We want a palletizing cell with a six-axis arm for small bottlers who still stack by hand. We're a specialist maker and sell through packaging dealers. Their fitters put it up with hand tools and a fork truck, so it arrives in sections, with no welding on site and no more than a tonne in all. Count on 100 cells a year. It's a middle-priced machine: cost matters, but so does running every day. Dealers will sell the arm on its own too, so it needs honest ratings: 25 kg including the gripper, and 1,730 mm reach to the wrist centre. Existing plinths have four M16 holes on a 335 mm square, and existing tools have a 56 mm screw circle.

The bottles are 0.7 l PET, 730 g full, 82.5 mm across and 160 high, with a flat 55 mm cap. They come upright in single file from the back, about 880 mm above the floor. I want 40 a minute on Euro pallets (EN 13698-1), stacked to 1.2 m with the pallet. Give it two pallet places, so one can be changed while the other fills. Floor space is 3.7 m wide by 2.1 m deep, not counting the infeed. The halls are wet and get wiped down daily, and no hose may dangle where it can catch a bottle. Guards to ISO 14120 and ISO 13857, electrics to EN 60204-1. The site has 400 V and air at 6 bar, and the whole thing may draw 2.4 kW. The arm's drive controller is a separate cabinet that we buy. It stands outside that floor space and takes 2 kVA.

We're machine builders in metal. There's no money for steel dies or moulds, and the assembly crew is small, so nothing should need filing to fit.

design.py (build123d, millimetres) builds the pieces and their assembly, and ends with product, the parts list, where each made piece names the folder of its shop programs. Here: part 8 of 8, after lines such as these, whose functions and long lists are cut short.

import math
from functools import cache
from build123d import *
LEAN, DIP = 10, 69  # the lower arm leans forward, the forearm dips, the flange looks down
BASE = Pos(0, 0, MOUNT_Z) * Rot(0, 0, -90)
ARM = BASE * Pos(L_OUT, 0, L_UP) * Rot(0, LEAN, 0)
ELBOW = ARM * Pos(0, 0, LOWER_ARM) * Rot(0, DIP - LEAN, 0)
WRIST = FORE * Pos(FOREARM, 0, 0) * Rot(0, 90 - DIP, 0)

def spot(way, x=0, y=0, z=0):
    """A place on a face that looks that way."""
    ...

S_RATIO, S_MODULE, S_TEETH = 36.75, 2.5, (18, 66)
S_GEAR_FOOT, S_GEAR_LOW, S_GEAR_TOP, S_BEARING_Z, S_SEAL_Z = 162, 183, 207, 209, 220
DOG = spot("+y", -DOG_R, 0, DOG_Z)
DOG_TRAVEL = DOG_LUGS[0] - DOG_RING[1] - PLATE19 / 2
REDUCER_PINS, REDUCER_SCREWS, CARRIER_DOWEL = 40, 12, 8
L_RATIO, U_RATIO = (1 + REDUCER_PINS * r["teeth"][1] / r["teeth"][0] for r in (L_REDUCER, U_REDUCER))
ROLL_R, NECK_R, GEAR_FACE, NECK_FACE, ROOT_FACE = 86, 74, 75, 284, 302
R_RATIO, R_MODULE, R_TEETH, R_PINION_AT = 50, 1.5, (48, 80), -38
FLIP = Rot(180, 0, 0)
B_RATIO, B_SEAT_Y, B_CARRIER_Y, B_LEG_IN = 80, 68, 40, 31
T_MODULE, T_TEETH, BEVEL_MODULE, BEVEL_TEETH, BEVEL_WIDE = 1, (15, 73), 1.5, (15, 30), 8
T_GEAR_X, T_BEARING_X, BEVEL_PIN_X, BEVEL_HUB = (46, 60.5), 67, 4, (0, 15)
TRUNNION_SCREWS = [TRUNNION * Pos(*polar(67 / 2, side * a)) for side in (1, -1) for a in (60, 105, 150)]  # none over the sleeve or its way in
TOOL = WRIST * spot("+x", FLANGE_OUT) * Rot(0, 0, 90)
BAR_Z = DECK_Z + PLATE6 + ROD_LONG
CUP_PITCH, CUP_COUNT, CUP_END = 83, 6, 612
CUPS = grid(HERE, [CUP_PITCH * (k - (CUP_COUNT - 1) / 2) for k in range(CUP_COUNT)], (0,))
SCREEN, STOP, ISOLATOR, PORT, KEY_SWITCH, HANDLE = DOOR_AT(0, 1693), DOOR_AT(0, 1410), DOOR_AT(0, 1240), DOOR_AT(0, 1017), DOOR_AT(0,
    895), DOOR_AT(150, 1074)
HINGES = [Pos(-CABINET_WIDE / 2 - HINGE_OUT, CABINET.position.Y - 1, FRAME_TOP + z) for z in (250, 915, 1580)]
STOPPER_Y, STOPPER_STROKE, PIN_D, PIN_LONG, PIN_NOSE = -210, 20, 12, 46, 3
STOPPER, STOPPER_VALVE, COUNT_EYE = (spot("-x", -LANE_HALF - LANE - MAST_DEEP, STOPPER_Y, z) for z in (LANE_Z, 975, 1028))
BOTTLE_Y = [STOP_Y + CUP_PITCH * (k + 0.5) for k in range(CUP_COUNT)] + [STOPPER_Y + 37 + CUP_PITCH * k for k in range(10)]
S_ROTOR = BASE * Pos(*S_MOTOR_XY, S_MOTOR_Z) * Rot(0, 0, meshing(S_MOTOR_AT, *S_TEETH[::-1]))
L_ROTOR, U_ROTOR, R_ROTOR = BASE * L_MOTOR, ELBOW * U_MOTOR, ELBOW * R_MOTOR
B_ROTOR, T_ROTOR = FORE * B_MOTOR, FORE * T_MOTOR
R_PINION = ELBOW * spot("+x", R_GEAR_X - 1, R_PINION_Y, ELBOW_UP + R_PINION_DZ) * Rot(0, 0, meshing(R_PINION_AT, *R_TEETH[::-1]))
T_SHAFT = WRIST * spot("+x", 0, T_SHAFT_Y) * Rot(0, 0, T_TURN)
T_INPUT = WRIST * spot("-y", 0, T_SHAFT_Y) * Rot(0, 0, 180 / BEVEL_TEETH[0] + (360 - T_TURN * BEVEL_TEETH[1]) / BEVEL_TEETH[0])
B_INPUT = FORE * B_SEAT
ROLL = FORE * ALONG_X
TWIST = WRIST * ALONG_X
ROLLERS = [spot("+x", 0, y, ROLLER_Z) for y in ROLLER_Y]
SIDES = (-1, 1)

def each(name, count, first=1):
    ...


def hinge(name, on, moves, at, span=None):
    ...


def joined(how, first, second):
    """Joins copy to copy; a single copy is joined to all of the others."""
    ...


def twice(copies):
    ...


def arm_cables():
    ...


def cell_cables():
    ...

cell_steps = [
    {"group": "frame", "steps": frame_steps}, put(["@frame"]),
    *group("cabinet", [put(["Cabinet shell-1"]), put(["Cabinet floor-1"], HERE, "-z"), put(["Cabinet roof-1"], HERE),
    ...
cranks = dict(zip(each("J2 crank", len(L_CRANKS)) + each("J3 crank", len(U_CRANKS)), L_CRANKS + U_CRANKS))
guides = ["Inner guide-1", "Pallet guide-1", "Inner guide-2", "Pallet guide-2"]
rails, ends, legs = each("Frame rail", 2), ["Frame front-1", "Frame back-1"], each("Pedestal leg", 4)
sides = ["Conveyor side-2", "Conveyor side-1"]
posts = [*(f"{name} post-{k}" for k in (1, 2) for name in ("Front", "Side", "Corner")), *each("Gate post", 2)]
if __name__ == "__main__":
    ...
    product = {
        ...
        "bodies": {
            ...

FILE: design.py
            "turret": ["J1 case O-ring-1", "J1 motor O-ring-1", "J1 case-1", *each("J1 case screw", 11), "Centre bearing outer ring-1", "Tube seal-1",
                "J1 inlet plug-1", "J1 stop pin-1",
                "J1 stator-1", "J1 brake-1", "J1 encoder-1", *each("J1 motor screw", 4), "Turret-1", "Lower conduit grip-1", "Box cover-1",
                *each("Box cover screw", 4), "J2 case-1", *each("J2 case screw", 12), "J2 case O-ring-1", "J2 motor O-ring-1", "J2 stator-1",
                "J2 brake-1",
                "J2 encoder-1", *each("J2 motor screw", 4), "J2 outlet plug-1"],
            "J1 dog": ["Stop dog-1"],
            "J1 centre gear": ["J1 input-1", "Centre gear-1", *each("Centre gear screw", 8), "Centre bearing inner ring-1"],
            "J1 rotor": ["J1 rotor-1", "Base pinion-1", "Base pinion washer-1", "Base pinion screw-1"],
            "lower arm": ["J2 carrier-1", *each("J2 carrier washer", 12), *each("J2 carrier screw", 12), "J2 inlet plug-1", "Lower arm-1",
                "Arm cover-1",
                *each("Arm cover screw", 6), "Arm cap-1", *each("Arm cap screw", 4), *each("Core plug", 2), *each("Buffer", 2), "J3 carrier-1",
                *each("J3 carrier washer", 12), *each("J3 carrier screw", 12), "J3 inlet plug-1", "J3 bumper-1", "J2 dowel-1", "J3 dowel-1"],
            **{copy.replace("-", " "): [copy] for copy in cranks},
            "J2 rotor": ["J2 rotor-1", "J2 input gear-1", "J2 input screw-1"],
            "elbow": ["J3 case-1", *each("J3 case screw", 12), "J3 case O-ring-1", "J3 motor O-ring-1", "J3 stator-1", "J3 brake-1", "J3 encoder-1",
                *each("J3 motor screw", 4), "J3 outlet plug-1", "Elbow housing-1", "Cable cover-1", *each("Cable cover screw", 3),
                "Upper conduit grip-1",
                "Elbow grommet-1", "Gear cover-1", *each("Gear cover screw", 10), *each("J4 grease plug", 2), "Roll rear seal-1", "Roll inner seal-1",
                "Roll front seal-1", "Roll bearing outer ring-1", "Roll ring-1", *each("Roll ring screw", 8), "J4 case-1", *each("J4 case screw", 8),
                "J4 stator-1", *each("Gear cover dowel", 2), "J4 jack screw-1", *each("Roll grease screw", 2), "Roll bearing seal-1",
                "J4 brake-1", "J4 encoder-1", *each("J4 motor screw", 4)],
            "J3 rotor": ["J3 rotor-1", "J3 input gear-1", "J3 input screw-1"],
            "forearm": ["Roll bearing inner ring-1", "Roll shaft-1", "Shaft grommet-1", "Roll nut-1", "Roll gear-1",
                *each("Roll gear screw", 8), "Root dowel-1",
                "Forearm-1", *each("Root screw", 8), *each("Access plug", 2), "Left cover-1", "Right cover-1", *each("Cover gasket", 2),
                *each("Left cover screw", 10), *each("Right cover screw", 10), "J5 stator-1", "J5 brake-1", "J5 encoder-1", "J5 motor plate-1",
                *each("J5 motor screw", 4), *each("J5 plate washer", 4), *each("J5 plate screw", 4), "J5 belt-1", "J6 stator-1", "J6 brake-1",
                "J6 encoder-1",
                "J6 motor plate-1", *each("J6 motor screw", 4), *each("J6 plate washer", 4), *each("J6 plate screw", 4), "J6 belt-1", "J5 case-1",
                *each("J5 case screw", 8), "J5 input cover-1", "J5 input bearing outer ring-1", "Fork bearing outer ring-1"],
            "J4 pinion": ["J4 output-1", "Roll pinion-1", "Roll pinion washer-1", "Roll pinion screw-1"],
            "J4 rotor": ["J4 input-1", "J4 rotor-1"],
            "J5 rotor": ["J5 rotor-1", "J5 motor pulley-1", "J5 motor pulley screw-1"],
            "J6 rotor": ["J6 rotor-1", "J6 motor pulley-1", "J6 motor pulley screw-1"],
            "wrist": ["J5 output-1", "Wrist body-1", *each("J5 output screw", 6), "End cap-1", "Trunnion-1", *each("Trunnion screw", len(TRUNNION_SCREWS)),
                "Fork bearing inner ring-1", "Pinion sleeve-1", *each("Sleeve lock", 2), "Sleeve cap-1", "Bevel circlip-1", "J5 pilot bearing outer ring-1",
                "Bevel bearing outer ring-1", *each("Needle bearing", 2), "Flange rear seal-1", "Flange bearing outer ring-1",
                "Flange ring-1",
                *each("Flange ring screw", 8), "Flange seal-1", *each("Grease screw", 2)],
            "J5 input": ["J5 wave generator-1", "J5 input bearing inner ring-1", "J5 pilot bearing inner ring-1", "Pulley key-2", "J5 input pulley-1",
                "Large pulley washer-2", "J5 input pulley screw-1"],
            "J6 input": ["Bevel bearing inner ring-1", "Bevel spacer-1", "Pulley key-1", "Bevel pinion-1", "Large pulley-1", "Large pulley washer-1",
                "Large pulley screw-1"],
            "J6 pinion": ["Bevel gear-1", "Bevel pin-1", "Bevel shim-1", "Twist pinion-1"],
            "flange": ["Flange bearing inner ring-1", "Flange-1", "Flange nut-1", "Tool plate-1", *each("Tool screw", 8),
                *each("Cheek", 2), "Flange spacer-1", "Tool dowel-1", *each("Cheek dowel", 2),
                *each("Cheek bolt", 4), *each("Cheek nut", 4), *each("Column web", 2), *each("Web screw", 8), *each("Web nut", 8), *each("Spacer", 4),
                *each("Cheek screw", 4), "Gripper deck-1", *each("Deck screw", 4), *each("Rod", 6), *each("Upper rod screw", 6), "Cup bar-1",
                *each("Lower rod screw", 6), *each("Plunger", 6), *each("Plunger nut", 6), *each("Suction cup", 6), "Tee plug-1", "Ejector-1",
                *each("Ejector screw", 2)],
            "door": ["Door-1", *each("Door cap", 2), "Door rib-1", *each("Hinge eye", 3), "Screen-1", "Start button-1", "Halt button-1",
                "Reset button-1", "Stop button-1",
                "Stop collar-1", "Isolator-1", "Port-1", "Key switch-1", "Handle dish-1", *each("Door nut", 9), "Door earth stud-1"],
            "latch": ["Handle lever-1", "Latch tongue-1", "Tongue washer-1", "Tongue screw-1"],
            "drum": ["Drum-1"],
            "idler": ["Idler-1"],
            "stopper": ["Stopper rod-1", "Stopper pin-1"],
        },
        "joins": [
            # Seals, plugs, grommets, needle bushes and the small pins are sold oversize and drawn at their seat's size
            *joined("press", ["Tube seal-1"], ["Turret-1"]),
            *joined("press", ["Centre bearing inner ring-1"], ["Centre gear-1"]), *joined("press", [*each("Core plug", 2)], ["Lower arm-1"]),
            *joined("press", ["Roll rear seal-1", "Roll inner seal-1", "Roll front seal-1", "Roll bearing inner ring-1"],
                ["Gear cover-1", "Elbow housing-1", "Roll ring-1", "Roll shaft-1"]),
            *joined("press", [*each("Access plug", 2), "Fork bearing outer ring-1"], ["Forearm-1"]),
            *joined("press", ["Fork bearing inner ring-1", "Bevel bearing outer ring-1"], ["Trunnion-1"]),
            *joined("press", ["End cap-1", "Sleeve cap-1", "Flange rear seal-1"], ["Wrist body-1"]),
            *joined("press", each("Needle bearing", 2), ["Pinion sleeve-1"]), ["Pulley key-1", "Bevel pinion-1", "press"],
            *joined("press", ["Base-1", *each("Dog ring", 2)], ["Dog rod-1"]), *joined("press", each("Base dowel", 2), each("Mounting pad", 2)),
            *joined("press", ["J1 stop pin-1", "J2 dowel-1", "J3 dowel-1", "Root dowel-1", "J1 outlet plug-1"],
                ["Turret-1", "J2 carrier-1", "J3 carrier-1", "Roll shaft-1", "Grease drain-1"]),
            *joined("press", [*each("Gear cover dowel", 2), "Roll bearing seal-1"], ["Elbow housing-1"]),
            *joined("press", ["Tool dowel-1", *each("Cheek dowel", 2)], ["Tool plate-1"]),
            *joined("press", each("Cheek nut", 4), ["Cheek-2", "Cheek-1"]), *joined("snap", each("Battery pack", 3), ["Battery holder-1"]),
            *joined("press", [*each("Tube bush", 2)], ["Cable tube-1"]), ["Tee plug-1", f"Plunger-{CUP_COUNT}", "press"],
            *joined("press", ["Elbow grommet-1", "Shaft grommet-1"], ["Elbow housing-1", "Roll shaft-1"]),
            *joined("snap", ["Lower conduit grip-1", "Upper conduit grip-1"], ["Turret-1", "Cable cover-1"]),
            *joined("press", ["Flange bearing inner ring-1", "Flange seal-1", "Bevel pin-1", "Bevel pin-1"],
                ["Flange-1", "Flange ring-1", "Bevel gear-1", "Twist pinion-1"]),
            *joined("press", ["J5 input bearing outer ring-1", "J5 pilot bearing outer ring-1"], ["J5 input cover-1", "J5 output-1"]),
            *joined("press", ["J5 pilot bearing inner ring-1", "Pulley key-2"], ["J5 wave generator-1"]), ["Bevel circlip-1", "Trunnion-1", "snap"],
            # TIG welds, pickled and brushed
            *joined("weld", twice(["Frame cross-1", *ends]), rails), *joined("weld", each("Rail cap", 4), ends),
            *joined("weld", [*each("Nose cap", 4), *each("Guide cap", 4)], guides), *joined("weld", each("Eye tab", 2), each("Bay stop", 2)),
            *joined("weld", twice([*each("Bay stop", 2)]), guides),
            *joined("weld", [*each("Outrigger", 6)], [guides[1]] * 3 + [guides[3]] * 3),
            *joined("weld", [*each("Outrigger cap", 6)], [*each("Outrigger", 6)]),
            *joined("weld", each("Anchor stub", 4), twice(rails)), *joined("weld", each("Anchor foot", 4), each("Anchor stub", 4)),
            *joined("weld", twice(each("Kick plate", 2)), guides),
            *joined("weld", each("Side flat", 2) + each("Corner flat", 2), each("Side post", 2) + each("Corner post", 2)),
            *joined("weld", each("Foot plate", 4), twice(ends)), *joined("weld", ["Pedestal tie-2", "Pedestal tie-4"], ["Pad bearer-1"]),
            *joined("weld", each("Foot bush", 16),
                [*each("Foot plate", 4), *(c for k in (0, 2) for c in [guides[k]] * 2 + [guides[k + 1]] * 3), "Post cap-3", "Post cap-5"]),
            *joined("weld", legs, twice(rails)), *joined("weld", legs, [*each("Pedestal beam", 2)]), *joined("weld", legs, [*each("Bearer", 2)]),
            *joined("weld", [*each("Beam cap", 4)], [*each("Pedestal beam", 2)]),
            *joined("weld", twice(["Pedestal tie-1", "Pedestal tie-3"]), legs),
            *joined("weld", twice(["Pedestal tie-2", "Pedestal tie-4"]), [*each("Pedestal beam", 2)]),
            *joined("weld", [*each("Brace", 2)], rails + legs[::2]), *joined("weld", twice([*each("Mounting pad", 2)]), [*each("Pedestal beam", 2)]),
            *joined("weld", each("Mounting pad", 2), ["Pad bearer-1"]), *joined("weld", posts, each("Post plate", 8)),
            *joined("weld", posts, ["Side rail-1"] * 3 + ["Side rail-2"] * 3 + ["Back rail-1"] * 2),
            *joined("weld", [*each("Post cap", 2), *each("Corner cap", 2)], each("Side rail", 2)),
            *joined("weld", each("Rail end", 6), ["Front rail-1", "Back rail-1", "Front rail-2", "Back rail-1", *each("Front rail", 2)]),
            *joined("weld", ["Cabinet floor-1", "Cabinet roof-1", *each("Hinge knuckle", 3), "Earth stud-1"], ["Cabinet shell-1"]),
            *joined("weld", [*each("Cabinet lip", 2)], ["Cabinet floor-1", "Cabinet roof-1"]),
            *joined("weld", [*each("Hinge eye", 3), *each("Door cap", 2), "Door rib-1", "Door earth stud-1"], ["Door-1"]),
            *joined("weld", ["Junction box-1"], rails[:1]), *joined("weld", [*each("Conveyor side", 2)], [*each("Conveyor bed", 2)]),
            *joined("weld", [*each("Fence", 2)], sides),
            *joined("weld", twice(each("Bulkhead", 2)), sides), *joined("weld", ["Cable tray-1"], [*each("Bearer", 2)]),
            *joined("weld", twice([*each("Stand tie", 2)]), [*each("Stand leg", 2)]),
            *joined("weld", each("Post cap", 4, 3), twice([*each("Stand leg", 2)])),
            *joined("weld", ["Post cap-4", "Post cap-6"], sides),
            ["Stopper mast-1", "Lane rail-1", "weld"],
            *joined("weld", each("Fence", 2), ["End stop-1"]), *joined("weld", each("Lane arm", 6), ["Lane rail-1"] * 3 + ["Lane rail-2"] * 3),
            *joined("weld", [*each("Jack lug", 2), *each("Channel plate", 2), *each("Tunnel ledge", 2)], sides),
            *joined("press", each("Lane nut", 6), sides[:1] * 3 + sides[1:] * 3), *joined("press", each("Tail cover nut", 4), twice(sides)),
            *joined("crimp", each("Splice nut", 16), twice(twice([rails[0], guides[0], rails[1], guides[2]]))),
            *joined("crimp", each("Post nut", 16), twice(each("Outrigger", 6) + ends[1:] * 2)),
            *joined("crimp", each("Cabinet floor nut", 4), [ends[0], "Frame cross-1"]), *joined("crimp", each("Conveyor nut", 4), each("Bearer", 2)),
            *joined("glue", ["Door seal-1"], ["Cabinet shell-1"]), *joined("press", [*each("Hinge pin", 3)], [*each("Hinge knuckle", 3)]),
            *joined("press", [*each("Cabinet grommet", 2)], ["Cabinet shell-1"]),
            *joined("press", each("Rail grommet", 8), twice(twice(each("Front rail", 2)))),
            *joined("rests", each("Bottle", len(BOTTLE_Y)), ["Conveyor belt-1"]),
        ],
        # The ranges are the arm's own; padded stops stand up to 2 degrees past those of J1, J2 and J3.
        # In this cell the controller's safe zones keep arm and gripper off the guard, the cabinet and each other.
        "joints": [
            hinge("J1", "cell", "turret", BASE, [-180, 180]),
            hinge("J2", "turret", "lower arm", ARM * spot("+y"), [-105 - LEAN, 155 - LEAN]),
            hinge("J3", "lower arm", "elbow", ELBOW * spot("-y"), [-86 + DIP - LEAN, 160 + DIP - LEAN]),
            hinge("J4", "elbow", "forearm", ROLL * Pos(0, 0, ROOT_FACE), [-200, 200]),
            hinge("J5", "forearm", "wrist", WRIST * spot("+y"), [-150 - (90 - DIP), 150 - (90 - DIP)]),
            hinge("J6", "wrist", "flange", TWIST * Pos(0, 0, T_BEARING_X), [-455, 455]),
            hinge("J1 centre gear", "turret", "J1 centre gear", BASE * Pos(0, 0, S_BEARING_Z)), hinge("J1 rotor", "turret", "J1 rotor", S_ROTOR),
            hinge("J2 rotor", "turret", "J2 rotor", L_ROTOR), hinge("J3 rotor", "elbow", "J3 rotor", U_ROTOR),
            *(hinge(copy.replace("-", " "), "lower arm", copy.replace("-", " "), at) for copy, at in cranks.items()),
            {**hinge("J1 dog", "cell", "J1 dog", BASE * DOG, [-DOG_TRAVEL, DOG_TRAVEL]), "type": "slide"},
            hinge("J4 pinion", "elbow", "J4 pinion", R_PINION), hinge("J4 rotor", "elbow", "J4 rotor", R_ROTOR),
            hinge("J5 input", "forearm", "J5 input", B_INPUT), hinge("J5 rotor", "forearm", "J5 rotor", B_ROTOR * FLIP),
            hinge("J6 pinion", "wrist", "J6 pinion", T_SHAFT * Pos(0, 0, 35)), hinge("J6 input", "wrist", "J6 input", T_INPUT * Pos(0, 0, 30)),
            hinge("J6 rotor", "forearm", "J6 rotor", T_ROTOR * FLIP),
            hinge("conveyor", "cell", "drum", ROLLERS[0]), hinge("idler", "cell", "idler", ROLLERS[1]),
            {**hinge("stopper", "cell", "stopper", STOPPER, [0, STOPPER_STROKE]), "type": "slide"},
            {**hinge("door", "cell", "door", HINGES[1], [-183.5, 0]), "holds_by": "hand", "after": {"latch": 90}},
            {**hinge("latch", "door", "latch", HANDLE * Pos(0, 0, 12), [0, 90]), "holds_by": ["Handle lever-1", "Handle dish-1"]},
        ],
        "stops": [{"joint": "J1 dog", "at": side * DOG_TRAVEL, "between": ["Stop dog-1", copy]} for side, copy in zip(SIDES, each("Dog ring", 2))]
            + [{"joint": "stopper", "at": end, "between": ["Stopper rod-1", "Stopper cylinder-1"]} for end in (0, STOPPER_STROKE)],
        "followers": [{"joint": "J1 dog", "between": ["Stop dog-1", "J1 stop pin-1"], "pushed": True}],
        "bends": [["Door seal-1", "Door-1"], *(["Door seal-1", cap] for cap in each("Door cap", 2))],
        "couples": [
            {"follows": "J1 centre gear", "drive": "J1", "ratio": -S_RATIO, "between": ["J1 input-1", "J1 carrier-1"], "unit": True},
            {"follows": "J1 rotor", "drive": "J1 centre gear", "ratio": -S_TEETH[1] / S_TEETH[0], "between": ["Base pinion-1", "Centre gear-1"]},
            *({"follows": copy.replace("-", " "), "drive": copy[:2], "ratio": REDUCER_PINS, "unit": True,
                "between": [copy, "J2 carrier-1" if copy[:2] == "J2" else "J3 case-1"]} for copy in cranks),
            {"follows": "J2 rotor", "drive": "J2", "ratio": L_RATIO, "between": ["J2 input gear-1", "J2 crank-1"], "planet": True},
            {"follows": "J3 rotor", "drive": "J3", "ratio": U_RATIO, "between": ["J3 input gear-1", "J3 crank-1"], "planet": True},
            {"follows": "J4 pinion", "drive": "J4", "ratio": -R_TEETH[1] / R_TEETH[0], "between": ["Roll pinion-1", "Roll gear-1"]},
            {"follows": "J4 rotor", "drive": "J4 pinion", "ratio": -R_RATIO, "between": ["J4 input-1", "J4 output-1"], "unit": True},
            {"follows": "J5 input", "drive": "J5", "ratio": -B_RATIO, "between": ["J5 wave generator-1", "J5 output-1"], "unit": True},
            {"follows": "J5 rotor", "drive": "J5 input", "between": ["J5 motor pulley-1", "J5 input pulley-1"], "belt": "J5 belt-1"},
            {"follows": "J6 pinion", "drive": "J6", "ratio": -T_TEETH[1] / T_TEETH[0], "between": ["Twist pinion-1", "Flange-1"]},
            {"follows": "J6 input", "drive": "J6 pinion", "ratio": -BEVEL_TEETH[1] / BEVEL_TEETH[0], "between": ["Bevel pinion-1", "Bevel gear-1"]},
            {"follows": "J6 rotor", "drive": "J6 input", "between": ["J6 motor pulley-1", "Large pulley-1"], "belt": "J6 belt-1"},
            {"follows": "idler", "drive": "conveyor", "between": ["Idler-1", "Drum-1"], "belt": "Conveyor belt-1"},
        ],
        # Rated: the motor's torque times the ratio (at 85% through a cycloidal reducer, 70% through a strain wave one, 90% through J6's belt and gears),
        # or the reducer's rating if that is lower. J3's motor gives 480 N m at the joint without pause; 412 is its reducer's mean torque for full life.
        # J2's peak is for an emergency stop: J1's bearing allows 4900 N m of tilt then, and the controller keeps under its 2450 N m in service.
        "drives": [
            {"joint": "J1", "by": ["J1 stator-1", "J1 rotor-1"], "rated": 980, "peak": 2450, "speed": 210, "brake": True},
            {"joint": "J2", "by": ["J2 stator-1", "J2 rotor-1"], "rated": 1180, "peak": 2950, "speed": 210, "brake": True},
            {"joint": "J3", "by": ["J3 stator-1", "J3 rotor-1"], "rated": 412, "peak": 1029, "speed": 265, "brake": True},
            {"joint": "J4", "by": ["J4 stator-1", "J4 rotor-1"], "rated": 55, "peak": 122, "speed": 420, "brake": True},
            {"joint": "J5", "by": ["J5 stator-1", "J5 rotor-1"], "rated": 63, "peak": 137, "speed": 420, "brake": True},
            {"joint": "J6", "by": ["J6 stator-1", "J6 rotor-1"], "rated": 32, "peak": 64, "speed": 885, "brake": True, "with": "J5"},
            {"joint": "conveyor", "by": ["Drum axle-1", "Drum-1"], "rated": 14, "peak": 25, "speed": 340, "brake": False},
            {"joint": "stopper", "by": ["Stopper cylinder-1", "Stopper rod-1"], "rated": 90, "peak": 120, "speed": 400, "brake": False},  # at 6 bar
        ],
        "tools": [{"on": "Flange-1", "at": list(TOOL.position), "payload_kg": 25}],  # the 25 kg include the gripper (5.5 kg) and the row (4.4 kg)
        # Rails. The robot controller (a cabinet of its own, 2 kVA, left out) feeds the two sockets on the base.
        #   Motor power: six servo amplifiers, 200 V three-phase. J1 and J2 17 A (42 A peak) and J3 9 A (22 A) take the power socket's nine 46 A poles;
        #   J4 to J6 2.5 A (9 A) and the brakes its sixteen 13 A poles; earth an 80 A pole. J1 and J2 have leads of their own, J3 to J6 share the power harness.
        #   Brakes: 24 V 3 A from the controller's brake outputs, one pair in each motor's power lead; they close when it drops.
        #   Encoders: 24 V 0.2 A through the signal socket to the encoder board, 5 V 0.4 A from there; three 3.6 V packs keep the counts.
        #   A serial pair runs from the signal socket to each motor: to J1 and J2 in leads of their own, to J3 to J6 in the signal harness.
        #   Gripper: 24 V 0.2 A for the ejector's valve and vacuum switch, in the signal harness, and the plant's air at 6 bar, through the hollow axes. At 0.6 bar of vacuum a cup holds 50 N; a bottle weighs 7.
        #   Cell: 400 V straight to the isolator, and through it and a 6 A breaker to the 24 V 10 A supply and, by the starter, to the drum motor (0.3 A).
        #   The supply feeds the controller and through it screen, buttons, stack light, the stopper's valve and twelve curtain bars: 4 A in all.
        #   The stopper takes the plant's air at 6 bar, and shuts the lane when its valve drops.
        #   Stop: the two contacts of either stop button open the safety relay, which drops the starter and, by a green lead, takes torque off all amplifiers and sets the brakes.
        #   Each bay's curtains have inputs of their own and do the same, unless the arm's safe zone holds it out of that bay: then the long one is muted for a pallet change,
        #   and the short ones still stop a person who walks in. The pallet eye and the reset button give the bay back.
        "cables": arm_cables() + cell_cables(),
        "order": cell_steps,
        "show": [
            {"move": {"J2": -14.5, "J3": -12.3, "J5": 2.2, "conveyor": 200}, "seconds": 0.6},
            {"move": {"J2": -8.7, "J3": -13, "J5": -4.3}, "seconds": 0.4},
            {"move": {"J2": -28.1, "J3": -8, "J5": 20.1}, "seconds": 0.5},
            {"move": {"J2": -17.6, "J3": -0.2, "J5": 17.4}, "seconds": 0.3},
            {"move": {"J1": -67, "J6": -67}, "seconds": 0.8},
            {"move": {"J2": 70.2, "J3": 45, "J5": -25.2}, "seconds": 1},
            {"move": {"J2": -17.6, "J3": -0.2, "J5": 17.4}, "seconds": 0.9},
            {"move": {"J1": -30, "J4": 25, "J6": 90, "stopper": STOPPER_STROKE, "conveyor": 470}, "seconds": 0.7},
            {"move": {"J1": 0, "J4": 0, "J6": 0, "conveyor": 670}, "seconds": 0.6},
            {"move": {"J2": 0, "J3": 0, "J5": 0, "stopper": 0, "conveyor": 805}, "seconds": 0.4},
        ],
        "beside": ["Pallet-1"],
        # The arm's 250 kg, and an estimate of 560 kg for gripper, frame, guard, cabinet and conveyor
        "spec": {
            "grams": 810000, "volts": 400, "watts": 2400, "mates": [["Flange-1", "PCD 56"], ["Base-1", "holes 335"]],
            # The air is sucked from the cup to the ejector: its 0.6 bar lie below the room's pressure
            "flows": [{"of": "air", "bar": 0.6, "in": list((TOOL * CUPS[0] * Pos(0, 0, CUP_END - 4)).position),
                "out": list((TOOL * CUPS[0] * Pos(-20, 0, BAR_Z - 100)).position), "bore": 4}],
        },
    }
